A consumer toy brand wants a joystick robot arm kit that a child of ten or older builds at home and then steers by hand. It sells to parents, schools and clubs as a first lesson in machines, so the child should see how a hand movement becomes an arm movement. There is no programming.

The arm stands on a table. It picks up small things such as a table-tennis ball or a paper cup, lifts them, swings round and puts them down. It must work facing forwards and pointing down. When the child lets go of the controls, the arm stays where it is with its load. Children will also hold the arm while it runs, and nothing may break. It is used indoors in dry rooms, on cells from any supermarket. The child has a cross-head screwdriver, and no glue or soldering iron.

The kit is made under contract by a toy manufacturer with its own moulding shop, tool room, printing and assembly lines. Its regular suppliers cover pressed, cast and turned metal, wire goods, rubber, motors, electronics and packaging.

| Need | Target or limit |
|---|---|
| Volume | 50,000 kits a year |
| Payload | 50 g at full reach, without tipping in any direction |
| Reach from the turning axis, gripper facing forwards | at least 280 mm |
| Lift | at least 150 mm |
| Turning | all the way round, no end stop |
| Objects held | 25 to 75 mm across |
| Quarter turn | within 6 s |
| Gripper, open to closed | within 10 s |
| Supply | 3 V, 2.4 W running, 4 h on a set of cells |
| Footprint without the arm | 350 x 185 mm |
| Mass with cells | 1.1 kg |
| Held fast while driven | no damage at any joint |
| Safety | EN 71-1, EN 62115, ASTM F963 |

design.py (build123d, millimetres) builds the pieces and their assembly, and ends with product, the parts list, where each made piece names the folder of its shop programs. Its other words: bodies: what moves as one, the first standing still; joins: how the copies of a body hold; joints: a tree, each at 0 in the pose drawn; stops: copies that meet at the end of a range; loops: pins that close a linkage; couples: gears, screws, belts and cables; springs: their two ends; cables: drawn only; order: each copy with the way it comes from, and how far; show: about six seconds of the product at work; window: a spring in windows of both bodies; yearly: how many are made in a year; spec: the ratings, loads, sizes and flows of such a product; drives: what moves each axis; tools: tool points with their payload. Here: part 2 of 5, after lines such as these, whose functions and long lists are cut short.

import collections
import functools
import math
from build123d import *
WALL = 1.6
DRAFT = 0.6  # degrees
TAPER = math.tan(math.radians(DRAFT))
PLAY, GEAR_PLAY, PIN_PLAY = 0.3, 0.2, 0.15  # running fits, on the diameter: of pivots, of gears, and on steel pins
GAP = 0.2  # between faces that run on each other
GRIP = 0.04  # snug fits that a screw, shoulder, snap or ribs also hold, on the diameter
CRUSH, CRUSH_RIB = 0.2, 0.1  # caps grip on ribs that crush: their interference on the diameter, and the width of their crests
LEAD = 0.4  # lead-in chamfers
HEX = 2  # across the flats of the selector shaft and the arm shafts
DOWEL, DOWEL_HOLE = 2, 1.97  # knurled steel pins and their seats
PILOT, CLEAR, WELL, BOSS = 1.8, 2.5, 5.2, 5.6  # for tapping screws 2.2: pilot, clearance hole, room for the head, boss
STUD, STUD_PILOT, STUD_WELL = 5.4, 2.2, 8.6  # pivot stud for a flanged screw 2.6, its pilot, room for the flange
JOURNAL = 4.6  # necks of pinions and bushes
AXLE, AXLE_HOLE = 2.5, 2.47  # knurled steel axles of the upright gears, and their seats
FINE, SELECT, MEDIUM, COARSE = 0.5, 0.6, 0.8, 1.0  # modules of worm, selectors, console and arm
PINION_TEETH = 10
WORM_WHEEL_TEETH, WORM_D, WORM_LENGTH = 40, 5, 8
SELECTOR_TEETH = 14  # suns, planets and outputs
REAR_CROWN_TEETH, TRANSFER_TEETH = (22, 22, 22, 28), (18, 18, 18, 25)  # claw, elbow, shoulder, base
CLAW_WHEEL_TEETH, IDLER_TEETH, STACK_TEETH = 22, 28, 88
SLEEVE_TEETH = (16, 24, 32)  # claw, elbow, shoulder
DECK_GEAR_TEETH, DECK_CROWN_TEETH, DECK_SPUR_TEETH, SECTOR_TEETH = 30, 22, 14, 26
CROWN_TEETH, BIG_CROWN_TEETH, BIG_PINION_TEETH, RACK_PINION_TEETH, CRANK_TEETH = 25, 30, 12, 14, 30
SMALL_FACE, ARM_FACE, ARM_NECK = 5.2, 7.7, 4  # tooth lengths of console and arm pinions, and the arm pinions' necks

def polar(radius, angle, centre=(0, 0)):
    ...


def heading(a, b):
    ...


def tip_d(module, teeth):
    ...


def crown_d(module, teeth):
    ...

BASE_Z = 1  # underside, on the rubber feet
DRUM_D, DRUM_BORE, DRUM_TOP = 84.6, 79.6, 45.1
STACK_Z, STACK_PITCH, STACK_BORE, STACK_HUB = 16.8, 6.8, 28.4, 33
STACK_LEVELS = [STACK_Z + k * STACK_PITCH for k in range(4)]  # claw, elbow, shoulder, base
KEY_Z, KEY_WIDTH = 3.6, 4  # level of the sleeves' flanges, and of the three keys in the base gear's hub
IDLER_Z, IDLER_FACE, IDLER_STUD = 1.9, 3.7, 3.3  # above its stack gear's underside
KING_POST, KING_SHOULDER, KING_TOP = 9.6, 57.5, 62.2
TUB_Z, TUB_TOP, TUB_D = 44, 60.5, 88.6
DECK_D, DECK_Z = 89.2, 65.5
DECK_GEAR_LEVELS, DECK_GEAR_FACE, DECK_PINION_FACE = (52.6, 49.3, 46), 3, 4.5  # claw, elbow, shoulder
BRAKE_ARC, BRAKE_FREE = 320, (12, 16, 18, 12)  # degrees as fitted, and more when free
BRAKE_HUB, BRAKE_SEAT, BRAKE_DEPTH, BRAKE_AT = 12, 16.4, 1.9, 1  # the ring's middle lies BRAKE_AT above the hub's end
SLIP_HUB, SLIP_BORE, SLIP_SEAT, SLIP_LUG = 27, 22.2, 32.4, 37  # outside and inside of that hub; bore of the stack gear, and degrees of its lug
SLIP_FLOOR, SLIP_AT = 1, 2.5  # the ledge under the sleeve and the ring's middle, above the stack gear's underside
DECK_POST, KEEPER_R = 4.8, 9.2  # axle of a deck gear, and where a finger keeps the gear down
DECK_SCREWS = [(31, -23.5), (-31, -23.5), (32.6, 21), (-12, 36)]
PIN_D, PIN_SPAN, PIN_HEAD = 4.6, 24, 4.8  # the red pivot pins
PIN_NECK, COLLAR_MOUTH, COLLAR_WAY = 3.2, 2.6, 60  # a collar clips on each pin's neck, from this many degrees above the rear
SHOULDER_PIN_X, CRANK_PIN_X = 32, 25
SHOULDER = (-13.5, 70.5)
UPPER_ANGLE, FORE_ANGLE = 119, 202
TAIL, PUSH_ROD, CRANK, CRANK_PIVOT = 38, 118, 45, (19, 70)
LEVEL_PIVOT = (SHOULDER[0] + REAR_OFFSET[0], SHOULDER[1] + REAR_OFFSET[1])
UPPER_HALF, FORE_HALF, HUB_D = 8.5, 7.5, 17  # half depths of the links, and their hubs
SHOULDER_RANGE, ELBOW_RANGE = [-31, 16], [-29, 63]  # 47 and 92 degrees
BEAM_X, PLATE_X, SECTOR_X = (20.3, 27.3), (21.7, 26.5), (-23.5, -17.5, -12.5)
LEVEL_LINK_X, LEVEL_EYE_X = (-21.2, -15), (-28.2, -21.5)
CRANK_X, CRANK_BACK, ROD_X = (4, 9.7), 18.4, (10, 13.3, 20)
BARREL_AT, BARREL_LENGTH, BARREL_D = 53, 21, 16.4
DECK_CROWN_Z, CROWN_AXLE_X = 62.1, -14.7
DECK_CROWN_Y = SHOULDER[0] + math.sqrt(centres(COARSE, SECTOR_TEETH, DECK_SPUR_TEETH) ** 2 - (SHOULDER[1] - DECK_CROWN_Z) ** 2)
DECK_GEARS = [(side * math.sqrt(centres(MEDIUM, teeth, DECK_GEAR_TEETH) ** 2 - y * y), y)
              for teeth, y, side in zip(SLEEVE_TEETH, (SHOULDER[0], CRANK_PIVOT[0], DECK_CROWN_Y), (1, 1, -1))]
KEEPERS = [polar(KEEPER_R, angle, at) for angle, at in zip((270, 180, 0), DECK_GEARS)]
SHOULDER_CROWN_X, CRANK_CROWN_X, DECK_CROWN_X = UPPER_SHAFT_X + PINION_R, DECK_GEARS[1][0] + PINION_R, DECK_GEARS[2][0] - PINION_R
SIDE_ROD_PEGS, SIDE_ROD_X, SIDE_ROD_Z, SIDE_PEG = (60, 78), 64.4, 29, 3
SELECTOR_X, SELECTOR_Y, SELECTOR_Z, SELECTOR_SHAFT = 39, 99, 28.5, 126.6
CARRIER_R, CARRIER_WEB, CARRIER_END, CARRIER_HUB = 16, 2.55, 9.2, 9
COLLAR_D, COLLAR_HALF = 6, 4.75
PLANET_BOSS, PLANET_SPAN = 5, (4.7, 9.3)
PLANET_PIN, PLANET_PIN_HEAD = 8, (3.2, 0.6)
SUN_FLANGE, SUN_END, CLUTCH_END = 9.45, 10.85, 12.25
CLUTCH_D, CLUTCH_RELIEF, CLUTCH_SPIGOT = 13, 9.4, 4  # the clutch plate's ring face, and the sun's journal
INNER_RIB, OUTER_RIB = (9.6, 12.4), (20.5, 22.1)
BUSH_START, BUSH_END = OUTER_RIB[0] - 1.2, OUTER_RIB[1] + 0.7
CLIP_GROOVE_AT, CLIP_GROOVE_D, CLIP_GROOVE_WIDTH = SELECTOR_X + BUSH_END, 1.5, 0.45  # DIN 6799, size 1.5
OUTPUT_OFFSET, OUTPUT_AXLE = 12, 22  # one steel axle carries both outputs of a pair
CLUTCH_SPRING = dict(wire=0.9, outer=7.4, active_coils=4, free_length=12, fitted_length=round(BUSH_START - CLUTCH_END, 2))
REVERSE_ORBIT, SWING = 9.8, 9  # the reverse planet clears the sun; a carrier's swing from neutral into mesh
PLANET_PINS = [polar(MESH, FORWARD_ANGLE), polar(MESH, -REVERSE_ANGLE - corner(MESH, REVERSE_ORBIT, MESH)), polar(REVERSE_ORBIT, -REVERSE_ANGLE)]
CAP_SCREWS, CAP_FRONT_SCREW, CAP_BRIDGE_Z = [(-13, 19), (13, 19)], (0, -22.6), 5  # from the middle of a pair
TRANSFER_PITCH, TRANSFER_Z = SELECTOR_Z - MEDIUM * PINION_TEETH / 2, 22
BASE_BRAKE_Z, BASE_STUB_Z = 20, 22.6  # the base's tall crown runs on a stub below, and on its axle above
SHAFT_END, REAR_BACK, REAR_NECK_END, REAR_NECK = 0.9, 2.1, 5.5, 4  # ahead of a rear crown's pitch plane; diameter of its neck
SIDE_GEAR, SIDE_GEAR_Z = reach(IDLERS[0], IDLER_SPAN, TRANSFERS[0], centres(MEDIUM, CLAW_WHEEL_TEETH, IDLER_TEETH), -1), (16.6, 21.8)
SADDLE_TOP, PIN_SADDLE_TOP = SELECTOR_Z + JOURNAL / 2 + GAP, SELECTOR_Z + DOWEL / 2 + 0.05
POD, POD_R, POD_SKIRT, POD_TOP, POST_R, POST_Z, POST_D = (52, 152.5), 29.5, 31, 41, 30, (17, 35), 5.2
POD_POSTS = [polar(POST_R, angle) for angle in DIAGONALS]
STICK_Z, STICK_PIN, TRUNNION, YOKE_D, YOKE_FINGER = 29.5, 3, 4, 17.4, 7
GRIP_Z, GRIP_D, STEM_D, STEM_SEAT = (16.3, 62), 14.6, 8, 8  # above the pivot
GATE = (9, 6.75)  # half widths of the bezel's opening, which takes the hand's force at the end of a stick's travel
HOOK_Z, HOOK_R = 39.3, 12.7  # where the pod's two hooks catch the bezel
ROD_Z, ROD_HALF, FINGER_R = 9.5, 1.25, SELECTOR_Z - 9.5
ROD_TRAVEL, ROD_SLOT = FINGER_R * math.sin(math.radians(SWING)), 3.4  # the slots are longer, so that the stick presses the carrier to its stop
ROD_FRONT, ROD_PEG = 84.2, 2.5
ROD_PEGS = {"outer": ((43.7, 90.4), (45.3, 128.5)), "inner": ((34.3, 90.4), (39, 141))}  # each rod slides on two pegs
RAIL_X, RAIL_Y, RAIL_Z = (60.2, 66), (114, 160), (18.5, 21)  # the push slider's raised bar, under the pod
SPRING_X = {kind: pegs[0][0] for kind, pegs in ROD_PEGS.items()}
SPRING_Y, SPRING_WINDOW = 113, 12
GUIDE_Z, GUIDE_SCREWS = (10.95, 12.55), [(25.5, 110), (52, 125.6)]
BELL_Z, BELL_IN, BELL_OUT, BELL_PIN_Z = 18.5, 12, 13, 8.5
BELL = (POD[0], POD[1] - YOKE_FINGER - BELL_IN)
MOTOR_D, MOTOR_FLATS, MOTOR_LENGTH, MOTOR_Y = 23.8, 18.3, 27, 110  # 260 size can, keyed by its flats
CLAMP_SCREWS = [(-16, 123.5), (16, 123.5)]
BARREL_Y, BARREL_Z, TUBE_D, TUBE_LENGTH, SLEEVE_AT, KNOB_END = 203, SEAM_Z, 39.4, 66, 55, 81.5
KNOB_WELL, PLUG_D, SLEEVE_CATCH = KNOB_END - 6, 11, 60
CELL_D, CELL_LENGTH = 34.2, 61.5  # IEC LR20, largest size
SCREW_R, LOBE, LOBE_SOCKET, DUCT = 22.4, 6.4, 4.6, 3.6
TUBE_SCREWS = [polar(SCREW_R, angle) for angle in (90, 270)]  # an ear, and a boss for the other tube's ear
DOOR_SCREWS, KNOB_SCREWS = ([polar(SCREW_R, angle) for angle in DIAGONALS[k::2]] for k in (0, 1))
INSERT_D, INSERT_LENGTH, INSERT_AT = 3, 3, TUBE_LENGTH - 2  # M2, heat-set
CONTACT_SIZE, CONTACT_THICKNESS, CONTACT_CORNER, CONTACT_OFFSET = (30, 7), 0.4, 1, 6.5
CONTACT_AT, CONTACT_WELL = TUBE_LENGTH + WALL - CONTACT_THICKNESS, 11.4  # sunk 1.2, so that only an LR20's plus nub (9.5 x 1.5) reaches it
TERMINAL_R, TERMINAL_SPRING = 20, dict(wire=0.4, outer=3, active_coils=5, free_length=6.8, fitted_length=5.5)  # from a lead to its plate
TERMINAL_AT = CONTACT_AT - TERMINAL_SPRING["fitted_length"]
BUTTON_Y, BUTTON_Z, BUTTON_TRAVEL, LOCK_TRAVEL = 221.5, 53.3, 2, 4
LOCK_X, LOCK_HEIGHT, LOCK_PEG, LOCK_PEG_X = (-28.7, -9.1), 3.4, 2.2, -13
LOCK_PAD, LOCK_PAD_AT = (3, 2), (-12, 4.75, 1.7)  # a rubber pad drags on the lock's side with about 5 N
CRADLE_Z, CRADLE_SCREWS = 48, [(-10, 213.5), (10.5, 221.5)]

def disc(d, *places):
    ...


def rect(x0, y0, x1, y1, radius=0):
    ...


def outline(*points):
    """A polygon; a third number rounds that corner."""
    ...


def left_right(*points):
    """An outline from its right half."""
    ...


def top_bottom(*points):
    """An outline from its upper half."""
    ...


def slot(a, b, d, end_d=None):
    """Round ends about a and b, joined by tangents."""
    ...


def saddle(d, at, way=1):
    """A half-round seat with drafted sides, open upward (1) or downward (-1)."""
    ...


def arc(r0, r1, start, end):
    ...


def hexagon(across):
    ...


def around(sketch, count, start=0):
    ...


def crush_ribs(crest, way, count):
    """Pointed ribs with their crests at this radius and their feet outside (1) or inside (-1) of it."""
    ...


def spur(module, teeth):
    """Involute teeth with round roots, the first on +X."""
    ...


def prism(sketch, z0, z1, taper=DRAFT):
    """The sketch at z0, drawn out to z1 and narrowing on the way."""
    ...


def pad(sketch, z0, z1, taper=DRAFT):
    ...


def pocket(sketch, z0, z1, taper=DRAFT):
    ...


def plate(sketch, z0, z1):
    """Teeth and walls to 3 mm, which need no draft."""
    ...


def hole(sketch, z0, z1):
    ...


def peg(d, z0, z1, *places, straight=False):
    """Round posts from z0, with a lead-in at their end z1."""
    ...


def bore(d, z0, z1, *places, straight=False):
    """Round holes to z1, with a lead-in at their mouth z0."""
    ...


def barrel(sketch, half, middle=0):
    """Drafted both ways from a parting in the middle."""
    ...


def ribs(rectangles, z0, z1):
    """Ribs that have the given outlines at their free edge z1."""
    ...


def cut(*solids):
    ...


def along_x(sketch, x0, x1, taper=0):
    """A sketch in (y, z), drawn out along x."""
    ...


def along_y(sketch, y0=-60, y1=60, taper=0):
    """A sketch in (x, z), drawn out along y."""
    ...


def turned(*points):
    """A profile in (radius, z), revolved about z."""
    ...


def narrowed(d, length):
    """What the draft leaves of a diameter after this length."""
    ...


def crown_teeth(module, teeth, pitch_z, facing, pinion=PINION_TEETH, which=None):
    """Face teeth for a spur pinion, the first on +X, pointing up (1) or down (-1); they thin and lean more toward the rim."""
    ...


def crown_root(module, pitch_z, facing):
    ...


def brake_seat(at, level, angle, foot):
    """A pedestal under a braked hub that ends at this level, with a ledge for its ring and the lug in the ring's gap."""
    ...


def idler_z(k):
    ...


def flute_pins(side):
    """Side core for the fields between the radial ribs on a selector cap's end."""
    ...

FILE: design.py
def make_selector_cap():
    """About the middle of a pair of carriers."""
    front, end = -OUTPUT_OFFSET + 0.7, 25
    drum = lambda i: Rot(0, 90, 0) * turned((0, i - end - 0.35), (11.5 - i / 2, i - end), (CARRIER_R + GAP - i, i / 3 - 19),
            (CARRIER_R + GAP - i, 19 - i / 3), (11.5 - i / 2, end - i), (0, end + 0.35 - i))
    closers = lambda rib, y0, y1, z: ribs([(out * rib[0] + out * 0.15, y0, out * rib[1] - out * 0.15, y1) for out in (1, -1)], 17, z)
    well = lambda d: slot(CAP_FRONT_SCREW, (0, -19.5), d)
    with BuildPart() as cap:
        add(drum(0) & prism(rect(-30, front, 30, 30), 0, 20))
        cut(drum(1.4))
        pocket(rect(-CARRIER_END - 0.45, -20, CARRIER_END + 0.45, 20), 20, -1)
        plate(left_right((17.3, 15.2), (16.8, 22.5, 3)) - rect(-CARRIER_END - 0.45, 10, CARRIER_END + 0.45, 16.6), 0, WALL)
        hole(disc(CLEAR, *CAP_SCREWS), 0, WALL)
        inside = drum(0.7) + prism(rect(-23, -19, 23, -6), 0, 9.6, 0)
        add([closers(INNER_RIB, -15.3, -7.4, PIN_SADDLE_TOP - SELECTOR_Z + 0.05) & inside, closers(OUTER_RIB, -4, 4, SADDLE_TOP - SELECTOR_Z + 0.05) & inside])
        # A bridge over the rear crowns takes the third screw, against the lift of the gears
        plate(rect(-11.2, -18, 11.2, -14.3), 8.1, 9.6)
        pad(well(7.4), 9.6, CAP_BRIDGE_Z)
        hole(well(WELL - 0.4), 9.6, CAP_BRIDGE_Z + WALL)
        hole(disc(CLEAR, CAP_FRONT_SCREW), CAP_BRIDGE_Z, CAP_BRIDGE_Z + WALL)
        for out in (1, -1):  # the end discs run on below the shaft
            add(prism(rect(out * (end - 1.3), -12, out * (end - 0.05), 12), 0, -12) & along_x(disc(21.6), -30, 30))
            pad(rect(out * 14 - 2, -4, out * 14 + 2, 0), 15.2, 17.2)
        cut(*[along_x(saddle(6.6, (0, -0.4), -1), out * 22.4, out * 30) for out in (1, -1)], *flute_pins(1), *flute_pins(-1))
    return cap.part


def side_rod_pins():
    """Side core for the necks of a side rod's two feet."""
    return [along_y(rect(y + side * SIDE_PEG / 2, -3, y + side * 2.6, -5.1), -2.6, 30) for y in SIDE_ROD_PEGS for side in (1, -1)]


def make_side_rod():
    """In (y, height above its feet); z points away from the console."""
    with BuildPart() as rod:
        plate(top_bottom((57, 4.2), (101.5, 4.2), (104, 1.5)), 0, WALL)
        fin = outline((52, -2.9), (52, 2.2), (54.5, 4.4), (97, 4.4), (101, WALL), (101, 0), (84, 0), (82.5, -2.9))
        add(barrel(Sketch() + [rect(51, y - 0.75, 102, y + 0.75) for y in (-4, 0, 4)], 5) & along_y(fin))
        # Its T-shaped feet drop into the chassis wall, and the front cover keeps them there
        pad(Sketch() + [rect(y - 2.5, -SIDE_PEG / 2 - 0.03, y + 2.5, SIDE_PEG / 2 + 0.03) for y in SIDE_ROD_PEGS], 0, -6.3)
        cut(*side_rod_pins())
    return rod.part


# ---- Supply: the barrel's pieces are built along z, with the wire duct toward +X
def tube_section(d, duct):
    return disc(d) + rect(0, -duct, d / 2 + DUCT, duct, 1)


def tube_pin(side):
    """Side core for a window in which the sleeve's barb catches."""
    return along_y(rect(-3.9, SLEEVE_CATCH - 2.8, 3.9, SLEEVE_CATCH + 0.05), side * 16.9, side * 50)


def make_battery_tube():
    ear, boss = TUBE_SCREWS
    with BuildPart() as tube:
        pad(tube_section(TUBE_D, 3.9), 0, TUBE_LENGTH)
        # Two screws join the tubes against the cell spring; two lugs stand between the chassis ribs
        plate(slot((0, TUBE_D / 2 - 1), ear, BOSS) + [arc(19, 21.2, side * 135 - 14, side * 135 + 14) for side in (1, -1)], 0, WALL)
        pad(slot((0, 1 - TUBE_D / 2), boss, BOSS), 0, 6)
        hole(disc(CLEAR, ear), 0, WALL)
        bore(PILOT, 0, 6, boss)
        for end in (0, TUBE_LENGTH):  # two cores meet in the middle, where they centre the cell
            pocket(disc(CELL_D + 1), end, TUBE_LENGTH / 2)
        # The duct ends under the terminal spring's seat
        pocket(rect(0, -2.3, (CELL_D + 1) / 2 + DUCT + 0.4, 2.3, 1), 0, TERMINAL_AT - WALL)
        pocket(disc(TERMINAL_SPRING["outer"] + 0.3, (TERMINAL_R, 0)), TUBE_LENGTH, TERMINAL_AT)
        hole(disc(1.4, (TERMINAL_R, 0)), TERMINAL_AT, TERMINAL_AT - WALL)
        hole(rect(19, -1.2, 24, 1.2), 0, 2.8)
        cut(tube_pin(1), tube_pin(-1))
    return tube.part


def knob_plan(d):
    return tube_section(d, 5) + disc(LOBE, *DOOR_SCREWS, *KNOB_SCREWS)


def make_tube_sleeve():
    seat = narrowed(TUBE_D, SLEEVE_AT)
    with BuildPart() as sleeve:
        pad(knob_plan(seat + 2 * WALL), TUBE_LENGTH, SLEEVE_AT)
        for end in (SLEEVE_AT, TUBE_LENGTH):  # two cores meet at the barbs, which hold the cell spring's push
            grow = abs(end - SLEEVE_CATCH) * TAPER
            pocket(disc(seat + 0.1 + 2 * grow) + rect(0, -3.45 - grow, seat / 2 + DUCT + 0.15 + grow, 3.45 + grow, 0.5), end, SLEEVE_CATCH)
        for side in (1, -1):
            add(along_x(outline((side * 19.6, SLEEVE_CATCH - 2.6), (side * 19.2, SLEEVE_CATCH - 2.6), (side * 18.3, SLEEVE_CATCH - 0.4), (side * 18.3, SLEEVE_CATCH),
                                (side * 19.6, SLEEVE_CATCH)), -3.5, 3.5))
        # Two lobes take the contact disc's bosses. The other two take inserts at the door, and long screws at the closed end
        pocket(disc(LOBE_SOCKET, *KNOB_SCREWS), TUBE_LENGTH, TUBE_LENGTH - 4.2)
        pocket(disc(3, *KNOB_SCREWS), SLEEVE_AT, TUBE_LENGTH - 4.2 - WALL)
        pocket(disc(LOBE_SOCKET, *DOOR_SCREWS), TUBE_LENGTH, INSERT_AT)
        pocket(disc(INSERT_D - GRIP / 4, *DOOR_SCREWS), INSERT_AT, INSERT_AT - INSERT_LENGTH - 0.4)
        pocket(disc(PILOT + 0.08, *DOOR_SCREWS), INSERT_AT, SLEEVE_AT)
    return sleeve.part


def make_contact_disc():
    # Screwed to the knob, it shuts in plug and contact plate, so that the door comes off in one piece
    (length, width), top = CONTACT_SIZE, TUBE_LENGTH + WALL
    with BuildPart() as carrier:
        plate(knob_plan(42.6), TUBE_LENGTH, top)
        peg(LOBE_SOCKET - GAP, TUBE_LENGTH, TUBE_LENGTH - 4, *KNOB_SCREWS)
        bore(PILOT, top, TUBE_LENGTH - 4, *KNOB_SCREWS, straight=True)
        hole(disc(CLEAR, *DOOR_SCREWS) + disc(CONTACT_WELL) + disc(TERMINAL_SPRING["outer"] + 0.6, (TERMINAL_R, 0)), TUBE_LENGTH, top)
        hole(Pos(CONTACT_OFFSET, 0) * rect(-length / 2 - 0.1, -width / 2 - 0.1, length / 2 + 0.4, width / 2 + 0.1), CONTACT_AT, top)
    return carrier.part


def make_contact_plate():
    length, width = CONTACT_SIZE
    with BuildPart() as contact:
        plate(rect(-length / 2, -width / 2, length / 2, width / 2, CONTACT_CORNER), 0, CONTACT_THICKNESS)
    return contact.part


def make_end_knob():
    base, well, screws = TUBE_LENGTH + WALL, KNOB_WELL, DOOR_SCREWS + KNOB_SCREWS
    with BuildPart() as knob:
        add(turned((0, base), (21.6, base), (21.58, base + WALL), (20.4, KNOB_END - 4), (17, KNOB_END), (13.6, KNOB_END), (13.4, KNOB_END - 0.6),
                   (10, KNOB_END - 0.6), (8, well), (0, well)))
        cut(turned((0, base), (19.8, base), (18.8, KNOB_END - 4.6), (16.2, KNOB_END - 2.2), (11.2, KNOB_END - 2.2), (9.2, well - WALL), (0, well - WALL)))
        add(prism(around(rect(19, -1.6, 22, 1.6), 8, 22.5), base, KNOB_END)
            & turned((0, base), (22.4, base), (21.3, KNOB_END - 3.6), (17.4, KNOB_END - 0.1), (0, KNOB_END - 0.1)))
        add(prism(around(rect(7.6, -0.5, 10.4, 0.5), 16), well - 1, KNOB_END - 1) & turned((7.5, well - 1), (8.8, well - 1), (10.6, KNOB_END - 1), (9.3, KNOB_END - 1)))
        plate(disc(LOBE + GAP, *screws), base, base + WALL)
        add(prism(disc(8.4, *screws), KNOB_END, base) & turned((0, base), (21, base), (19.8, KNOB_END - 4.3), (0, KNOB_END - 4.3)))
        pocket(disc(WELL + 0.2, *screws), KNOB_END, base + WALL)
        hole(disc(CLEAR, *screws), base, base + WALL)
        hole(disc(PLUG_D + GAP), well, well - WALL)
    return knob.part


def make_knob_plug():
    # Its skirt is shut in between the contact disc and the knob, and its stem backs the contact plate
    radius, step, foot = PLUG_D / 2, -WALL - 0.05, TUBE_LENGTH + WALL - KNOB_WELL
    with BuildPart() as plug:
        add(turned((0, 0), (radius - WALL, 0), (radius - 1.5, step - 1.4), (radius - 0.1, step - 1.4), (radius, foot), (radius + 1.4, foot), (radius + 1.3, step),
                   (radius, step), (radius, 0), (radius - 0.7, 1.4), (0, 1.4)))
        pad(disc(2.6), 0, foot)
    return plug.part


def make_button():
    with BuildPart() as button:
        plate(rect(-6.6, -5.6, 6.6, 5.6, 1), 0, WALL)
        pad(rect(-5, -4.5, 5, 4.5, 1), WALL, 6)
        chamfer(button.edges().group_by(Axis.Z)[-1], 0.7)
        pocket(rect(-3.5, -3, 3.5, 3), 0, 4.4)
        pad(rect(-2.6, -3.6, 2.6, 3.6), 4.4, 0.1)
        hole(rect(-1.5 + GRIP / 2, -1.5 + GRIP / 2, 1.5 - GRIP / 2, 1.5 - GRIP / 2), 0, 3)
    return button.part


def make_safety_lock():
    # Pushed in, its tongue stands under the button's flange, and its finger hook stays 3 clear of the cover's flank
    (hook, tongue), top, foot = LOCK_X, LOCK_HEIGHT, -4.6
    with BuildPart() as lock:
        add(along_y(outline((tongue, 0), (tongue, top - 0.6), (tongue - 0.6, top), (-20, top), (hook + 0.1, -1.8), (hook, foot), (hook + 1.6, foot),
                            (hook + 1.7, -2.4), (-23.8, 0)), -3, 3))
        pocket(rect(-19, -1.5, -11, 1.5), top, WALL)
        hole(slot((LOCK_PEG_X - LOCK_TRAVEL, 0), (LOCK_PEG_X, 0), LOCK_PEG + GAP), 0, WALL)
    return lock.part


def make_switch_cradle():
    # Carries the switch and the safety lock under the rear cover
    screws = [(x, y - BUTTON_Y) for x, y in CRADLE_SCREWS]
    with BuildPart() as cradle:
        plate(rect(-16, -11.5, 14, 6.4, 1.5), 0, WALL)
        hole(disc(CLEAR, *screws) + rect(-4 + GRIP / 2, -4 + GRIP / 2, 4 - GRIP / 2, 4 - GRIP / 2), 0, WALL)
        peg(LOCK_PEG, WALL, WALL + 2.4, (LOCK_PEG_X, 0))
        plate(rect(-14.5, -4.5, -7.2, -3.05), WALL, WALL + 2.6)
        x, y, _ = LOCK_PAD_AT
        pad(rect(x - 2.8, 3.3, x + 2.8, 6) - rect(x - 1.6, 3, x + 1.6, y - 0.02), WALL, WALL + 3.3)
    return cradle.part


def make_motor_clamp():
    # A strap over the motor, drawn about its axis
    screws = [(x, 0) for x, _ in CLAMP_SCREWS]
    with BuildPart() as clamp:
        add(along_y(disc(MOTOR_D + 2 * WALL), -6, 6) & prism(rect(-15, -4.5, 15, 4.5), 0, 15))
        plate(rect(-19, -4.5, 19, 4.5, 2), 0, WALL)
        cut(along_y(disc(MOTOR_D - 0.04), -6, 6))
        hole(disc(CLEAR, *screws), 0, WALL)
    return clamp.part


# ---- Selectors: z is "out"
def hex_bore(z0, z1):
    """The seat of a shaft that comes in at z0."""
    hole(hexagon(HEX - 0.07), z0, z1)
    bore(1.8, z0, z0 + math.copysign(1, z1 - z0))


def make_shaft(length):
    with BuildPart() as shaft:
        plate(hexagon(HEX), 0, length)
    return shaft.part


def make_selector_shaft():
    """About its middle. The clips in its grooves take the push of the outer clutch springs."""
    with BuildPart() as shaft:
        plate(hexagon(HEX), -SELECTOR_SHAFT / 2, SELECTOR_SHAFT / 2)
        for side in (1, -1):
            hole(disc(3) - disc(CLIP_GROOVE_D), side * CLIP_GROOVE_AT, side * (CLIP_GROOVE_AT + CLIP_GROOVE_WIDTH))
    return shaft.part


def make_spring(sizes):
    with BuildPart() as spring:
        plate(disc(sizes["outer"]) - disc(sizes["outer"] - 2 * sizes["wire"]), 0, sizes["fitted_length"])
    return spring.part


def make_worm_wheel():
    """Its hub reaches to the inner bushes, and takes the push of their springs."""
    half = SELECTOR_X - BUSH_END
    with BuildPart() as wheel:
        plate(spur(FINE, WORM_WHEEL_TEETH), -1.25, 1.25)
        add(barrel(disc(6), half))
        hex_bore(half, -half)
        for side in (1, -1):
            pocket(disc(2.9), side * half, side * 3.6)
    return wheel.part


def make_clutch_collar():
    """Journal of two carriers; the suns are pressed against its ends."""
    with BuildPart() as collar:
        add(barrel(disc(COLLAR_D), COLLAR_HALF))
        hex_bore(-COLLAR_HALF, COLLAR_HALF)
    return collar.part


def make_clutch_plate():
    """It slides on the hexagon and turns with shaft and spring; the sun runs on its spigot and slips on its ring face."""
    with BuildPart() as clutch:
        plate(disc(CLUTCH_D), SUN_END, CLUTCH_END)
        hole(disc(CLUTCH_RELIEF), SUN_END, SUN_END + GAP)
        pad(disc(CLUTCH_SPIGOT), SUN_END + GAP, COLLAR_HALF + LEAD)
        peg(CLUTCH_SPRING["outer"] - 2 * CLUTCH_SPRING["wire"] - 0.4, CLUTCH_END, CLUTCH_END + WALL)
        hole(hexagon(HEX + 0.08), COLLAR_HALF, CLUTCH_END + WALL)
    return clutch.part


def make_shaft_bush():
    with BuildPart() as bush:
        plate(disc(CLUTCH_SPRING["outer"] + 1), BUSH_START, OUTER_RIB[0] - GAP)
        plate(disc(JOURNAL), OUTER_RIB[0] - GAP, BUSH_END)
        hex_bore(BUSH_START, BUSH_END)
    return bush.part


def make_sun():
    with BuildPart() as sun:
        plate(spur(SELECT, SELECTOR_TEETH), COLLAR_HALF, SUN_FLANGE)
        plate(disc(CLUTCH_D), SUN_FLANGE, SUN_END)
        bore(CLUTCH_SPIGOT + GEAR_PLAY, SUN_END, COLLAR_HALF)
    return sun.part

def make_planet():
    (start, end), (head, height) = PLANET_SPAN, PLANET_PIN_HEAD
    with BuildPart() as planet:
        plate(spur(SELECT, SELECTOR_TEETH), start, end)
        hole(disc(head + GAP), end, end - height - 0.1)
        bore(DOWEL + PIN_PLAY, start, end, straight=True)
    return planet.part


def make_carrier():
    """+X points at the output in neutral, +Y up; the finger below stands in the control rod."""
    boss_end, half = PLANET_SPAN[0] - 0.1, (DOWEL + PIN_PLAY) / 2
    with BuildPart() as carrier:
        add(turned((0, 0.15), (CARRIER_R - 1.4, 0.15), (CARRIER_R, 1.6), (CARRIER_R, CARRIER_WEB), (0, CARRIER_WEB)))
        plate(disc(4, (0, -FINGER_R)) + rect(-1.4, -FINGER_R, 1.4, -13), 0.15, CARRIER_WEB)
        pad(arc(CARRIER_R - 1.4, CARRIER_R, 30, 280), CARRIER_WEB, CARRIER_END)
        hole(Sketch() + [Rot(0, 0, angle) * rect(CARRIER_R - 0.3, -0.4, CARRIER_R + 1, 0.4) for angle in range(35, 280, 8)], CARRIER_END, CARRIER_END - 2)  # milled rim
        plate(disc(PLANET_BOSS, *PLANET_PINS) + disc(CARRIER_HUB), CARRIER_WEB, boss_end)
        hole(disc(DOWEL_HOLE, *PLANET_PINS), 0, boss_end)
        bore(COLLAR_D + GEAR_PLAY, 0.15, boss_end)
        # The ends of this slot stop on the outputs' axle, and set the depth of mesh
        hole(arc(OUTPUT_OFFSET - half, OUTPUT_OFFSET + half, -SWING, SWING) + disc(2 * half, *[polar(OUTPUT_OFFSET, way * SWING) for way in (1, -1)]), 0, CARRIER_WEB)
    return carrier.part


def make_mirrored_carrier():
    with BuildPart() as carrier:
        add(mirror(make_carrier(), Plane.XZ, mode=Mode.PRIVATE))
    return carrier.part


def make_output():
    start, end = CARRIER_WEB + GAP, INNER_RIB[0] - GAP
    with BuildPart() as output:
        plate(spur(SELECT, SELECTOR_TEETH), start, end)
        bore(DOWEL + PIN_PLAY, start, end, straight=True)
    return output.part


# ---- Transfer and stack
def make_rear_crown(teeth):
    # About its pitch plane, facing the output
    root = crown_root(SELECT, 0, 1)
    with BuildPart() as crown:
        plate(disc(crown_d(SELECT, teeth)), -REAR_BACK, root)
        add(crown_teeth(SELECT, teeth, 0, 1, SELECTOR_TEETH))
        pad(disc(REAR_NECK), -REAR_BACK, -REAR_NECK_END)
        bore(DOWEL_HOLE, -REAR_NECK_END, root, straight=True)
    return crown.part


def make_small_pinion():
    with BuildPart() as pinion:
        plate(spur(MEDIUM, PINION_TEETH), 0, SMALL_FACE)
        bore(DOWEL_HOLE, SMALL_FACE, 0, straight=True)
    return pinion.part


def transfer_span(k):
    """Underside and top of an upright crown gear."""
    return (idler_z(0), TRANSFER_PITCH) if k == 0 else (BASE_BRAKE_Z if k == 3 else TRANSFER_Z, idler_z(k) + IDLER_FACE - GAP)


def make_transfer_crown(k):
    # The claw's has a wheel under the crown, the base's a brake hub; all but the claw's carry a pinion at the level of their stack gear
    (low, high), root = transfer_span(k), crown_root(MEDIUM, TRANSFER_PITCH, 1)
    with BuildPart() as crown:
        plate(disc(crown_d(MEDIUM, TRANSFER_TEETH[k])), TRANSFER_Z, root)
        add(crown_teeth(MEDIUM, TRANSFER_TEETH[k], TRANSFER_PITCH, 1))
        if k == 0:
            plate(spur(MEDIUM, CLAW_WHEEL_TEETH), low, TRANSFER_Z)
            plate(disc(6), root, high)
            hole(disc(12.6) - disc(6), low, TRANSFER_Z - 0.4)
        else:
            pad(disc(10), root, idler_z(k) - GAP)
            plate(spur(MEDIUM, PINION_TEETH), idler_z(k) - GAP, high)
        if k == 3:
            peg(BRAKE_HUB, TRANSFER_Z, low)
            bore(JOURNAL + GEAR_PLAY, low, BASE_STUB_Z + GAP)
            pocket(disc(AXLE + 1), low, high - 5)
        bore(AXLE + PIN_PLAY, low, high, straight=True)
    return crown.part


def make_brake_ring(wire, hub=BRAKE_HUB):
    """Its gap is on +X."""
    with BuildPart() as ring:
        with BuildSketch(Plane.XZ.rotated((0, 0, (360 - BRAKE_ARC) / 2))):
            with Locations(((hub + wire) / 2, 0)):
                Circle(wire / 2)
        revolve(axis=Axis.Z, revolution_arc=BRAKE_ARC)
    return ring.part


def make_clutch_ring(wire):
    return make_brake_ring(wire, SLIP_HUB)


def make_idler():
    top = IDLER_FACE + 1
    with BuildPart() as idler:
        plate(spur(MEDIUM, IDLER_TEETH), 0, IDLER_FACE)
        plate(disc(tip_d(MEDIUM, IDLER_TEETH) + 0.2), IDLER_FACE, top)
        hole(disc(STUD_WELL), top, top - WALL)
        hole(disc(17.5) - disc(10.5), 0, top - WALL - 0.1)
        bore(STUD + GEAR_PLAY, 0, top)
    return idler.part


def make_side_gear():
    low, high = SIDE_GEAR_Z
    with BuildPart() as gear:
        plate(disc(tip_d(MEDIUM, IDLER_TEETH) + 0.2), low, low + 1.4)
        plate(spur(MEDIUM, IDLER_TEETH), low + 1.4, high)
        pocket(disc(17.5) - disc(9), high, low + WALL)
        bore(STUD + GEAR_PLAY, high, low)
    return gear.part


def keys(width, r0):
    return around(rect(r0, -width / 2, STACK_HUB / 2 + (width > KEY_WIDTH), width / 2), 3)


def stack_wheel():
    """Rim and web of the four gears in the drum."""
    top = IDLER_Z + IDLER_FACE - GAP
    plate(disc(tip_d(MEDIUM, STACK_TEETH) + 0.2), 0, WALL)
    plate(spur(MEDIUM, STACK_TEETH), WALL, top)
    pocket(disc(65.4), top, WALL)
    hole(disc(11, *[polar(24.5, 60 * k + 30) for k in range(6)]), 0, WALL)


def make_stack_gear():
    # Its hub runs on the sleeve's flange and shuts in the clutch ring; the lug, on +X, stands in the ring's gap
    with BuildPart() as gear:
        stack_wheel()
        pad(disc(SLIP_SEAT + 2 * WALL), WALL, STACK_PITCH - 0.1)
        bore(SLIP_SEAT, STACK_PITCH - 0.1, SLIP_FLOOR)
        hole(disc(SLIP_BORE), 0, SLIP_FLOOR)
        plate(arc(SLIP_HUB / 2 + GAP, SLIP_SEAT / 2, -SLIP_LUG / 2, SLIP_LUG / 2), SLIP_FLOOR, KEY_Z - GAP)
    return gear.part


def make_base_gear():
    with BuildPart() as gear:
        stack_wheel()
        pad(disc(STACK_HUB), WALL, STACK_PITCH - 0.1)
        pocket(disc(STACK_BORE + 0.1), STACK_PITCH, 0)
        pocket(keys(KEY_WIDTH + GAP, 12), STACK_PITCH, KEY_Z - 0.1)
    return gear.part


def sleeve_d(k, z):
    """The outside of a sleeve's tube at this height."""
    return tip_d(MEDIUM, SLEEVE_TEETH[k]) + 0.15 + 2 * TAPER * (DECK_GEAR_LEVELS[k] - GAP - z)


def make_sleeve(k):
    # Its flange centres stack gear k, over the hub for the clutch ring; it passes up through the others to its pinion in the turntable
    foot, low, high = STACK_LEVELS[k] + KEY_Z, DECK_GEAR_LEVELS[k] - GAP, DECK_GEAR_LEVELS[k] + DECK_GEAR_FACE
    inside = narrowed(KING_POST, foot - BASE_Z - WALL) if k == 0 else sleeve_d(k - 1, foot)
    with BuildPart() as sleeve:
        pad(disc(SLIP_SEAT - PLAY), foot, foot + 2.9)
        peg(SLIP_HUB, foot, STACK_LEVELS[k] + SLIP_FLOOR + 0.1)
        hole(disc(SLIP_BORE), foot, STACK_LEVELS[k])
        pad(disc(sleeve_d(k, foot)), foot, low)
        plate(spur(MEDIUM, SLEEVE_TEETH[k]), low, high - (k > 0) * 0.1)
        bore(inside + GEAR_PLAY, foot, high)
    return sleeve.part


# ---- Joysticks: lean slider, guide and bell crank are flat, so that they turn over for the far side
def rod_windows(which):
    """Notch for the carrier's finger, spring window, and the guide slots."""
    line, side = SPRING_X[which], 1 if which == "outer" else -1
    slots = [slot((x, y - ROD_SLOT), (x, y + ROD_SLOT), ROD_PEG + PLAY) for x, y in ROD_PEGS[which]]
    notch = rect(SELECTOR_X, SELECTOR_Y - 2.12, SELECTOR_X + side * (CARRIER_WEB + 0.3), SELECTOR_Y + 2.12)
    return notch + slots + rect(line - 2.35, SPRING_Y - SPRING_WINDOW / 2, line + 2.35, SPRING_Y + SPRING_WINDOW / 2)


def make_push_slider():
    """Moved by the stick's tip, fore and aft; its raised bar runs out under the pod, toward the side rod."""
    (x, y), (inner, outer), (front, rear), (low, high) = POD, RAIL_X, RAIL_Y, (z - ROD_Z for z in RAIL_Z)
    with BuildPart() as rod:
        plate(outline((39.2, ROD_FRONT, 1), (48, ROD_FRONT, 1), (48, y - 4), (inner + 1.8, y - 4), (inner + 1.8, y + 4), (42.6, y + 4, 1.5), (42.6, 122.8), (39.2, 120.2)),
              -ROD_HALF, ROD_HALF)
        hole(rod_windows("outer") + slot((x - 5.4, y), (x + 5.4, y), STICK_PIN + 0.6), -ROD_HALF, ROD_HALF)
        post = along_y(outline((inner - 0.2, ROD_HALF), (inner + 1.8, ROD_HALF), (inner + 2, low), (inner, low)), y - 5, y + 5)
        add(post & prism(rect(inner - 1, y - 4, outer, y + 4), ROD_HALF, low, -DRAFT))
        plate(outline((inner, front, 1), (outer - 2, front, 1), (outer, front + 8), (outer, rear, 2), (inner, rear, 1)), low, high)
    return rod.part


def make_mirrored_push_slider():
    with BuildPart() as rod:
        add(mirror(make_push_slider(), Plane.XY, mode=Mode.PRIVATE))
    return rod.part


def make_lean_slider():
    """Moved by the bell crank when the stick leans."""
    x, y = BELL[0] - BELL_OUT, BELL[1]
    with BuildPart() as rod:
        plate(outline((30, ROD_FRONT, 1), (38.8, ROD_FRONT, 1), (38.8, 128.6), (42.1, 131), (42.1, 147.4, 1), (35.9, 147.4, 1), (34.6, 124), (30, 120.6)), -ROD_HALF, ROD_HALF)
        hole(rod_windows("inner") + slot((x - 0.1, y), (x + 0.5, y), DOWEL + 0.2), -ROD_HALF, ROD_HALF)
    return rod.part


def make_guide_plate():
    half = (GUIDE_Z[1] - GUIDE_Z[0]) / 2
    with BuildPart() as guide:
        plate(outline((22.4, 106, 2), (30, 104.6), (48.6, 104.6, 1), (48.6, 121.8), (55.5, 121.8, 2), (55.5, 129.3, 2), (34.6, 129.3, 1), (34.6, 126), (29.6, 122),
                      (29.6, 114), (22.4, 114, 2)), -half, half)
        windows = [rect(x - 1.8, SPRING_Y - SPRING_WINDOW / 2, x + 1.8, SPRING_Y + SPRING_WINDOW / 2) for x in SPRING_X.values()]
        hole(disc(CLEAR, *GUIDE_SCREWS) + windows, -half, half)
    return guide.part


def make_bell_crank():
    with BuildPart() as bell:
        plate(slot((0, 0), (-BELL_OUT, 0), 9, 5.6) + rect(-4, 0, 4, BELL_IN + 2, 0.8), -ROD_HALF, ROD_HALF)
        add(barrel(disc(5.4, (-BELL_OUT, 0)), 3))
        hole(disc(STUD + 0.2) + disc(DOWEL_HOLE, (-BELL_OUT, 0)) + slot((0, BELL_IN - 0.5), (0, BELL_IN + 4), STICK_PIN + 1), -3, 3)
    return bell.part


def make_pod_post():
    with BuildPart() as post:
        pad(disc(POST_D), *POST_Z)
        for end in POST_Z:  # one long screw runs through it into the chassis
            pocket(disc(CLEAR + 0.2), end, sum(POST_Z) / 2)
    return post.part


def make_pod_ring():
    floor = STICK_Z - 5.2
    with BuildPart() as ring:
        add(turned((6, floor - WALL), (12.6, floor - WALL), (13.7, floor + 1), (14.5, POD_TOP - WALL), (POD_R - 3.6, POD_TOP - WALL), (POD_R - 2, POD_TOP - 3.4),
                   (POD_R - WALL, POD_SKIRT),
                   (POD_R, POD_SKIRT), (POD_R - 0.02, POD_SKIRT + WALL), (POD_R - 0.4, POD_TOP - 2.6), (POD_R - 2.9, POD_TOP), (12.6, POD_TOP), (12.6, POD_TOP - 2.9),
                   (12.1, floor + 1), (11.6, floor), (6, floor)))
        hole(rect(-4.4, -YOKE_FINGER - 2.1, 4.4, 0), floor - WALL, floor)
        add(ribs([(-4, side * (YOKE_D / 2 + 0.45), 4, side * 12.5) for side in (1, -1)], floor, STICK_Z + TRUNNION / 2 + GAP))
        cut(along_y(saddle(TRUNNION + PLAY, (0, STICK_Z)), -11.6, -8) + along_y(saddle(TRUNNION + PLAY, (0, STICK_Z)), 8, 11.6)
            & prism(rect(-5, -12, 5, 12), STICK_Z + 2.5, floor))
        pad(around(rect(14, -0.6, 27.2, 0.6), 4, 45), POD_TOP - 1, POST_Z[1] + 0.3)
        for side in (1, -1):  # hooks for the bezel, cut free from the cup's wall
            root, tip = POD_SKIRT, POD_TOP - GAP
            pocket(rect(side * 11, -3.6, side * 15, 3.6), POD_TOP, root)
            pocket(rect(side * 11, -2.6, side * (HOOK_R + 0.2), 2.6), floor - WALL, root)
            hook = outline(*[(side * x, z) for x, z in ((HOOK_R + 0.12, root), (HOOK_R + 1.3, root), (HOOK_R + 1.18, tip), (HOOK_R, tip), (HOOK_R - 0.7, HOOK_Z + 0.3),
                                                        (HOOK_R - 0.7, HOOK_Z), (HOOK_R, HOOK_Z))])
            add(along_y(hook) & prism(rect(-15, -2.5, 15, 2.5), root, tip))
        hole(disc(43.6) - disc(42.4), POD_TOP, POD_TOP - 0.3)  # seam
        pad(disc(6.8, *POD_POSTS), POST_Z[1], POD_TOP + 2)
        pocket(disc(6.9, *POD_POSTS), 30, POST_Z[1])
        pocket(disc(WELL - 0.5, *POD_POSTS), POD_TOP + 2, POST_Z[1] + WALL)
        hole(disc(CLEAR, *POD_POSTS), POST_Z[1], POST_Z[1] + WALL)
    return ring.part


def make_post_cap():
    """Slit cap over the screw of an inner pod post; its ribs are half as high as the other caps', for the boss is thin."""
    seat = (WELL - 0.5) / 2
    with BuildPart() as cap:
        add(turned((0, 1.8), (2.6, 1.8), (3.3, 1.1), (3.35, 0), (seat - 0.03, 0), (seat - 0.07, -3), (1.2, -3), (1.2, -0.2), (0, -0.2)))
        lead_in = turned((1.5, 0), (seat + CRUSH, 0), (seat + CRUSH, -2.1), (seat - 0.15, -2.9), (1.5, -2.9))
        add(lead_in & prism(crush_ribs(seat + CRUSH / 4, -1, 4), 0, -3))
        hole(rect(-0.45, -4, 0.45, 4), 1.8, 1)
    return cap.part


def bezel_pin(side):
    """Side core for the groove in which a hook catches."""
    return along_x(rect(-2.8, HOOK_Z - 0.05, 2.8, POD_TOP), side * (HOOK_R - 0.8), side * 50)


def make_pod_bezel():
    with BuildPart() as bezel:
        add(turned((0, POD_TOP), (10.6, POD_TOP), (10.6, POD_TOP - 2.8), (12.2, POD_TOP - 2.8), (12.55, POD_TOP - 2.3), (12.55, POD_TOP),
                   (15.5, POD_TOP), (15.5, POD_TOP + 0.8), (14.5, POD_TOP + WALL), (0, POD_TOP + WALL)))
        hole(rect(-GATE[0], -GATE[1], *GATE, STEM_D / 2), POD_TOP, POD_TOP + WALL)
        cut(bezel_pin(1), bezel_pin(-1))
        add(ribs([(-2.6, side * 9.4, 2.6, side * 11.4) for side in (1, -1)], POD_TOP, STICK_Z + TRUNNION / 2 + GAP + 0.05))  # caps of the yoke's saddles
        hole(around(rect(10.6, -0.5, 16, 0.5), 6, 30), POD_TOP + WALL, POD_TOP + 1.1)
    return bezel.part


def yoke_pin():
    """Side core for the stick's cross pin."""
    return along_x(disc(DOWEL_HOLE), -YOKE_D / 2 - 0.5, 40)


def make_stick_yoke():
    # About the stick's pivot: it leans about y, and its finger works the bell crank
    with BuildPart() as yoke:
        add(barrel(disc(YOKE_D) - disc(10.4), 2.8))
        for side in (1, -1):
            add(along_y(disc(TRUNNION), side * 7, side * 11.3))
        pad(disc(STICK_PIN + 0.25, (0, -YOKE_FINGER)), -2.8, BELL_Z - STICK_Z - ROD_HALF - 0.3)
        cut(yoke_pin())
    return yoke.part


def stem_pin():
    """Side core that hollows the stem and forms the pilot of the grip's screw."""
    return along_x(disc(PILOT + 0.05 + 2 * 25 * TAPER), GRIP_Z[0] + STEM_SEAT + 25, 5.5, DRAFT)


def make_stick_stem():
    """It lies in its mould: X runs up the stick, z along the cross pin."""
    tip, top = ROD_Z - STICK_Z - 1, GRIP_Z[0] + STEM_SEAT
    with BuildPart() as stem:
        add(Rot(0, 90, 0) * turned((0, tip), (STICK_PIN / 2 - 0.4, tip), (STICK_PIN / 2, tip + 0.4), (STICK_PIN / 2, -17), (2.8, -4), (2.8, 3),
                (STEM_D / 2, 10), (STEM_D / 2, GRIP_Z[0]), (narrowed(STEM_D, STEM_SEAT - LEAD) / 2, top - LEAD), (STEM_D / 2 - 0.5, top), (0, top)))
        add(barrel(disc(4.6), 4.5))
        hole(disc(DOWEL + PIN_PLAY), -5, 5)
        cut(stem_pin())
    return stem.part


def make_stick_grip():
    low, high = GRIP_Z
    with BuildPart() as grip:
        pad(disc(GRIP_D), high, low)
        chamfer(grip.edges().group_by(Axis.Z)[0], 1.2)
        pocket(disc(GRIP_D - 2 * WALL), high, low + STEM_SEAT + WALL)
        bore(STEM_D + 0.1, low, low + STEM_SEAT)
        hole(disc(CLEAR), low + STEM_SEAT, low + STEM_SEAT + WALL)  # a screw under the cap holds it on the stem
        pad(around(rect(GRIP_D / 2 - 1, -0.9, GRIP_D / 2 + 0.6, 0.9), 8), high, low + 11)
    return grip.part


def make_grip_cap():
    with BuildPart() as cap:
        seat = GRIP_D / 2 - WALL
        add(turned((0, 1.6), (4.4, 1.6), (5.2, 3.6), (6.6, 3.6), (7.5, 2.4), (7.5, 0), (seat - 0.03, 0), (seat - 0.07, -3), (4.4, -3), (4.4, 0), (0, 0)))
        lead_in = turned((5, 0), (seat + CRUSH, 0), (seat + CRUSH, -2.1), (seat - 0.15, -2.9), (5, -2.9))
        add(lead_in & prism(crush_ribs(seat + CRUSH / 2, -1, 8), 0, -3, 0))
        plate(around(rect(7, -0.9, 7.9, 0.9), 8), 0, 2.3)
    return cap.part


# ---- Turntable, built where it stands
def make_tub():
    floor, radius, spigot = TUB_Z + WALL, TUB_D / 2, DRUM_BORE / 2 - 0.55
    bearing = (sleeve_d(2, TUB_Z) + GEAR_PLAY) / 2  # the shoulder's sleeve runs in the floor
    with BuildPart() as tub:
        add(turned((bearing, TUB_Z + LEAD), (bearing + LEAD, TUB_Z), (spigot - LEAD, TUB_Z), (spigot, TUB_Z + LEAD), (spigot, DRUM_TOP + 0.05),
                   (radius - 1.6, DRUM_TOP + 0.05), (radius - 1.5, 47.4), (radius - 0.5, 50), (radius - 0.02, TUB_TOP - WALL),
                   (radius, TUB_TOP), (radius - WALL, TUB_TOP), (radius - WALL - 0.5, 50.4), (radius - 3, 47.8), (radius - 3.2, floor + 1),
                   (DRUM_BORE / 2 - 1.8, floor + 1), (DRUM_BORE / 2 - 2.4, floor), (bearing, floor)))
        plate(keys(KEY_WIDTH, STACK_BORE / 2), TUB_Z + 0.5, STACK_LEVELS[3] + KEY_Z + 0.6)  # pegs into the base gear
        for start, end in ((17, 55), (60, 75)):  # finger tabs
            pad(arc(radius - 1.2, radius + 2.2, start, end), TUB_TOP, 55)
            pad(arc(DECK_D / 2 + 0.2, radius + 2.2, start, end), TUB_TOP, DECK_Z + 1.5)
        for at, level in zip(DECK_GEARS, DECK_GEAR_LEVELS):  # brake pedestals and axles, cut back round the sleeves' pinions
            brake_seat(at, level, heading((0, 0), at), floor)
            peg(DECK_POST, level - 0.1, level + DECK_GEAR_FACE + DECK_PINION_FACE - GAP, at)
            if level - floor > WALL:
                pocket(disc(BRAKE_SEAT - 2 * WALL, at) - disc(STACK_BORE + 2 * WALL), TUB_Z, level - 0.1 - WALL)
        pocket(disc(STACK_BORE), TUB_TOP, floor)
        pad(disc(BOSS, *DECK_SCREWS), floor - 0.5, DECK_Z - 2 * WALL - 0.4)
        bore(PILOT, DECK_Z - 2 * WALL - 0.4, DECK_Z - 13, *DECK_SCREWS)
    return tub.part


def deck_pins(side):
    """Side cores for the pivot holes of the deck's lugs, from the near (1) or far (-1) side."""
    pin = lambda at, x: along_x(disc(PIN_D - GRIP + 2 * 40 * TAPER, at), side * (x + 40), side * (x - PIN_SPAN - 0.5), DRAFT)
    if side > 0:
        return [pin(SHOULDER, SHOULDER_PIN_X), pin(CRANK_PIVOT, CRANK_PIN_X)]
    level = along_x(disc(STUD + PLAY, LEVEL_PIVOT), LEVEL_EYE_X[0] + 1.6, LEVEL_EYE_X[1] + 0.5, DRAFT) + along_x(disc(STUD_WELL, LEVEL_PIVOT),
            LEVEL_EYE_X[0] + 1.6, -72, -DRAFT)
    return [pin(SHOULDER, SHOULDER_PIN_X), level, along_x(disc(DOWEL_HOLE, (DECK_CROWN_Y, DECK_CROWN_Z)), -72, CROWN_AXLE_X)]


def make_deck():
    radius, roof, (y, z), (crank_y, crank_z) = DECK_D / 2, DECK_Z - WALL, SHOULDER, CRANK_PIVOT
    head = lambda at, half, top: along_x(outline((at - half - 0.6, roof), (at + half + 0.6, roof), (at + half, top - 1.5), (at + half - 1.5, top),
            (at - half + 1.5, top), (at - half, top - 1.5)), -50, 50)
    lugs = lambda spans, at, half, top: ribs([(x0, at - 9, x1, at + 9) for x0, x1 in spans], roof, top) & head(at, half, top)
    hoods = ((lambda i: outline((i - 11, i - 29.5), (8 - i / 2, i - 29.5), (12 - i, i / 2 - 26), (12 - i, -20.5 - i), (i - 11, -20.5 - i)), 68.7),
             (lambda i: outline((27.4 + i, i), (43.5 - i, i), (41.6 - i, 14 - i), (27.4 + i, 14 - i)), 72.5),
             (lambda i: arc(36 + i, 43 - i, 40 + 1.5 * i, 58 - 1.5 * i), 70))
    crown_back, inner_end = crown_root(COARSE, DECK_CROWN_X, 1) - WALL, SHOULDER_PIN_X - PIN_SPAN + GAP
    with BuildPart() as deck:
        add(turned((0, roof), (radius - WALL - 0.4, roof), (radius - WALL, TUB_TOP), (radius, TUB_TOP), (radius - 0.02, TUB_TOP + WALL), (radius - 0.3, DECK_Z - 0.5),
                   (radius - 1.4, DECK_Z + 0.8), (radius - 2.6, DECK_Z + 0.8), (radius - 3.2, DECK_Z), (0, DECK_Z)))
        # Hoods
        for plan, top in hoods:
            pad(plan(0), DECK_Z, top, 12)
            pocket(plan(1.3), roof, top - WALL, 12)
        for at in (4, 7, 10):
            cut(along_y(outline((39.6 - at / 7, 72.6), (43.8 - at / 7, 69.4), (44, 73)), at - 0.6, at + 0.6))
        # Slots for the sector, the crown gears and the crank
        hole(rect(-PLATE_X[1] - 0.3, y - 5.5, -20, y + 5.5) + rect(SECTOR_X[0] - 0.4, y - 16.2, SECTOR_X[2] + 0.3, y + 14)
             + rect(crown_back - GAP, y + 5.4, SECTOR_X[1] + 0.3, DECK_CROWN_Y + 8.6)
             + rect(crown_back - GAP, y + 5.4, DECK_CROWN_X + 1.2, DECK_CROWN_Y + 13.2), roof - 1, DECK_Z + 0.5)
        hole(rect(SHOULDER_CROWN_X - 1.3, y - 16.6, PLATE_X[1] + 0.3, y + 14.4), roof - 1, DECK_Z + 0.5)
        hole(rect(CRANK_CROWN_X - 1.3, crank_y - 17.4, CRANK_BACK + 0.3, crank_y + 17.4) + rect(CRANK_X[0] - 0.3, crank_y - 6.8, CRANK_BACK, crank_y + 6.8)
             + rect(CRANK_X[0] - 0.3, crank_y, CRANK_X[1] + 0.3, 39), roof - 1, DECK_Z + 0.5)
        pocket(rect(CRANK_X[0] - 0.4, 38, CRANK_X[1] + 0.4, 46), DECK_Z + 1, 62.1)
        # Lugs of shoulder, crank and levelling link
        spans = [(PLATE_X[1] + 0.45, SHOULDER_PIN_X - 0.15), (inner_end, 14.5), (SECTOR_X[2] + 0.45, -inner_end), (0.15 - SHOULDER_PIN_X, -PLATE_X[1] - 0.45)]
        add(lugs(spans, y, 4.7, z + 5.5))
        hole(Sketch() + [rect(x0 + 1.1, y - 2, x1 - 1.1, y + 2) for x0, x1 in spans], z + 5.5, z + 4.7)
        add(lugs([(CRANK_BACK + 0.45, CRANK_PIN_X - 0.15), (CRANK_PIN_X - PIN_SPAN + GAP, CRANK_X[0] - 0.45)], crank_y, 4.7, crank_z + 5.5))
        add(lugs([(LEVEL_EYE_X[0] + 0.3, LEVEL_EYE_X[1] - 0.1)], LEVEL_PIVOT[0], 6, LEVEL_PIVOT[1] + 6))
        # Two fins stop the upper arm; their faces lie along the sector plate's sides at the ends of the shoulder's range
        flank = lambda end, along, way: polar(way * (UPPER_HALF + 0.03), UPPER_ANGLE + SHOULDER_RANGE[end] + 90,
                                              polar(along, UPPER_ANGLE + SHOULDER_RANGE[end], SHOULDER))
        rear_fin = outline((y + 3.5, roof), (y + 3.5, z + 3.5), flank(0, 18, -1), (*flank(0, 26, -1), 1), (1.5, 96, 1), (12, roof))
        front_fin = outline((-28.7, roof), flank(1, 16, 1), (*flank(1, 26, 1), 1), (-40.6, 79.5, 1), (-41.2, roof))
        add(ribs([(-11.4, -50, -9.2, 20)], roof, 97) & along_x(rear_fin + front_fin, -20, 0))
        pocket(rect(LEVEL_EYE_X[0] + 1.7, LEVEL_PIVOT[0] - 4.8, LEVEL_EYE_X[1] - 1.5, LEVEL_PIVOT[0] + 4.8), roof, LEVEL_PIVOT[1] - 6)
        # Below: a hanger of the deck crown, keepers of the deck gears (the shoulder's is the second hanger), screw wells
        add(ribs([(crown_back - 2.4, DECK_CROWN_Y - 2.6, crown_back - 0.3, DECK_CROWN_Y + 2.6)], roof + 0.5, DECK_CROWN_Z - 2.6))
        for (bx, by), level in zip(KEEPERS, DECK_GEAR_LEVELS):
            add(ribs([(bx - 1.8, by - 2.3, bx + 2, by + 2.3)], roof + 0.5, level + DECK_GEAR_FACE + 0.25))
        pad(disc(7.8, *DECK_SCREWS), roof + 0.5, roof - WALL - 0.4)
        hole(disc(WELL, *DECK_SCREWS), DECK_Z + 1, roof - 0.4)
        hole(disc(CLEAR, *DECK_SCREWS), TUB_TOP, DECK_Z)
        pad(disc(STUD_WELL + 3), roof + 0.5, KING_TOP - 0.1 - 2.5)
        pocket(disc(STUD_WELL), DECK_Z, KING_TOP - 0.1)
        hole(disc(STUD + GEAR_PLAY), KING_SHOULDER, DECK_Z)
        cut(*deck_pins(1), *deck_pins(-1))
    return deck.part


def make_deck_gear():
    # Takes the motion from a sleeve to the crown gear above it; its brake ring lies in the groove
    with BuildPart() as gear:
        plate(spur(MEDIUM, DECK_GEAR_TEETH), 0, DECK_GEAR_FACE)
        plate(spur(COARSE, PINION_TEETH), DECK_GEAR_FACE, DECK_GEAR_FACE + DECK_PINION_FACE)
        bore(BRAKE_SEAT, 0, BRAKE_DEPTH)
        peg(BRAKE_HUB, BRAKE_DEPTH, 0)
        bore(DECK_POST + GEAR_PLAY, 0, DECK_GEAR_FACE + DECK_PINION_FACE)
    return gear.part


def neck_pin(side):
    """Side core for one half of a pivot pin's neck."""
    end = PIN_SPAN + PIN_HEAD + 0.1
    return along_y(rect(-3, PIN_SPAN, 3, end), 0, side * 30) - prism(disc(PIN_NECK), PIN_SPAN, end, 0)


def make_pivot_pin():
    with BuildPart() as pin:
        pin_head(0, -PIN_HEAD)
        peg(PIN_D, 0, PIN_SPAN + PIN_HEAD + 1.5)
        cut(neck_pin(1), neck_pin(-1))
        pocket(disc(3.2), -PIN_HEAD, -1)
    return pin.part


def pin_head(z0, z1):
    pad(disc(6.2) + around(rect(2.6, -0.6, 3.45, 0.6), 8), z0, z1)


def make_pin_collar():
    # Its mouth, on +X, springs over the pin's neck
    mouth = top_bottom((0, COLLAR_MOUTH / 2), (1.7, COLLAR_MOUTH / 2), (3.6, PIN_NECK / 2 + 0.4))
    with BuildPart() as collar:
        pin_head(PIN_SPAN, PIN_SPAN + PIN_HEAD)
        pocket(disc(PIN_NECK + 0.15) + mouth, PIN_SPAN, PIN_SPAN + PIN_HEAD)
    return collar.part


def pin_bore(x, head_x, away):
    """A running hole for a pivot pin, from x on away from its head."""
    bore(narrowed(PIN_D, abs(head_x - x)) + PLAY, x, x + away * 20)


# ---- Arm: X runs along each link from its first pivot, z is the robot's x
def make_deck_crown():
    root = crown_root(COARSE, DECK_CROWN_X, 1)
    with BuildPart() as crown:
        plate(disc(crown_d(COARSE, DECK_CROWN_TEETH)), root - WALL, root)
        add(crown_teeth(COARSE, DECK_CROWN_TEETH, DECK_CROWN_X, 1))
        pad(disc(tip_d(COARSE, DECK_SPUR_TEETH) + 0.3), root, SECTOR_X[0] - 0.1)
        plate(spur(COARSE, DECK_SPUR_TEETH), SECTOR_X[0] - 0.1, SECTOR_X[1])
        pocket(disc(12.4) - disc(5.4), root - WALL, SECTOR_X[0] - WALL)
        bore(DOWEL + PIN_PLAY, root - WALL, 0, straight=True)
    return crown.part


def make_shoulder_crown():
    root, back = crown_root(COARSE, SHOULDER_CROWN_X, -1), PLATE_X[0] - GAP
    with BuildPart() as crown:
        plate(disc(crown_d(COARSE, CROWN_TEETH)), root, back)
        add(crown_teeth(COARSE, CROWN_TEETH, SHOULDER_CROWN_X, -1))
        hole(disc(22) - disc(12.4), root, root + 1.2)
        bore(9 + PLAY, back, root)
    return crown.part


def make_arm_pinion(teeth=PINION_TEETH):
    with BuildPart() as pinion:
        plate(spur(COARSE, teeth), 0, ARM_FACE)
        pad(disc(JOURNAL), ARM_FACE, ARM_FACE + ARM_NECK)
        hex_bore(ARM_FACE + ARM_NECK, 0)
    return pinion.part


def make_elbow_pinion():
    return make_arm_pinion(BIG_PINION_TEETH)


def make_thumb_barrel():
    """Ribbed grip on each arm shaft, for turning the claw by hand."""
    half, radius = BARREL_LENGTH / 2, BARREL_D / 2
    with BuildPart() as grip:
        add(barrel(disc(6) + around(rect(2, -0.75, radius + 0.3, 0.75), 10), half)
            & turned((0, -half), (radius - 1.8, -half), (radius - 0.1, 2.5 - half), (radius, 0), (radius - 0.1, half - 2.5), (radius - 1.8, half), (0, half)))
        plate(disc(BARREL_D - 3), -0.6, 0.6)
        hex_bore(-half, half)
        for side in (1, -1):
            pocket(disc(2.8), side * half, side * 2.9)
    return grip.part


def shaft_seat(x, start, end, way, d=JOURNAL + PLAY):
    """Saddle for an arm shaft, open toward the core."""
    return along_x(saddle(d, (0, x), way), start, end)


def wall_bosses(places, d):
    """Screw bosses in the upper arm, each tied to its side wall."""
    return disc(d, *places) + [rect(x - d / 2, y, x + d / 2, math.copysign(UPPER_HALF - 0.8, y)) for x, y in places]
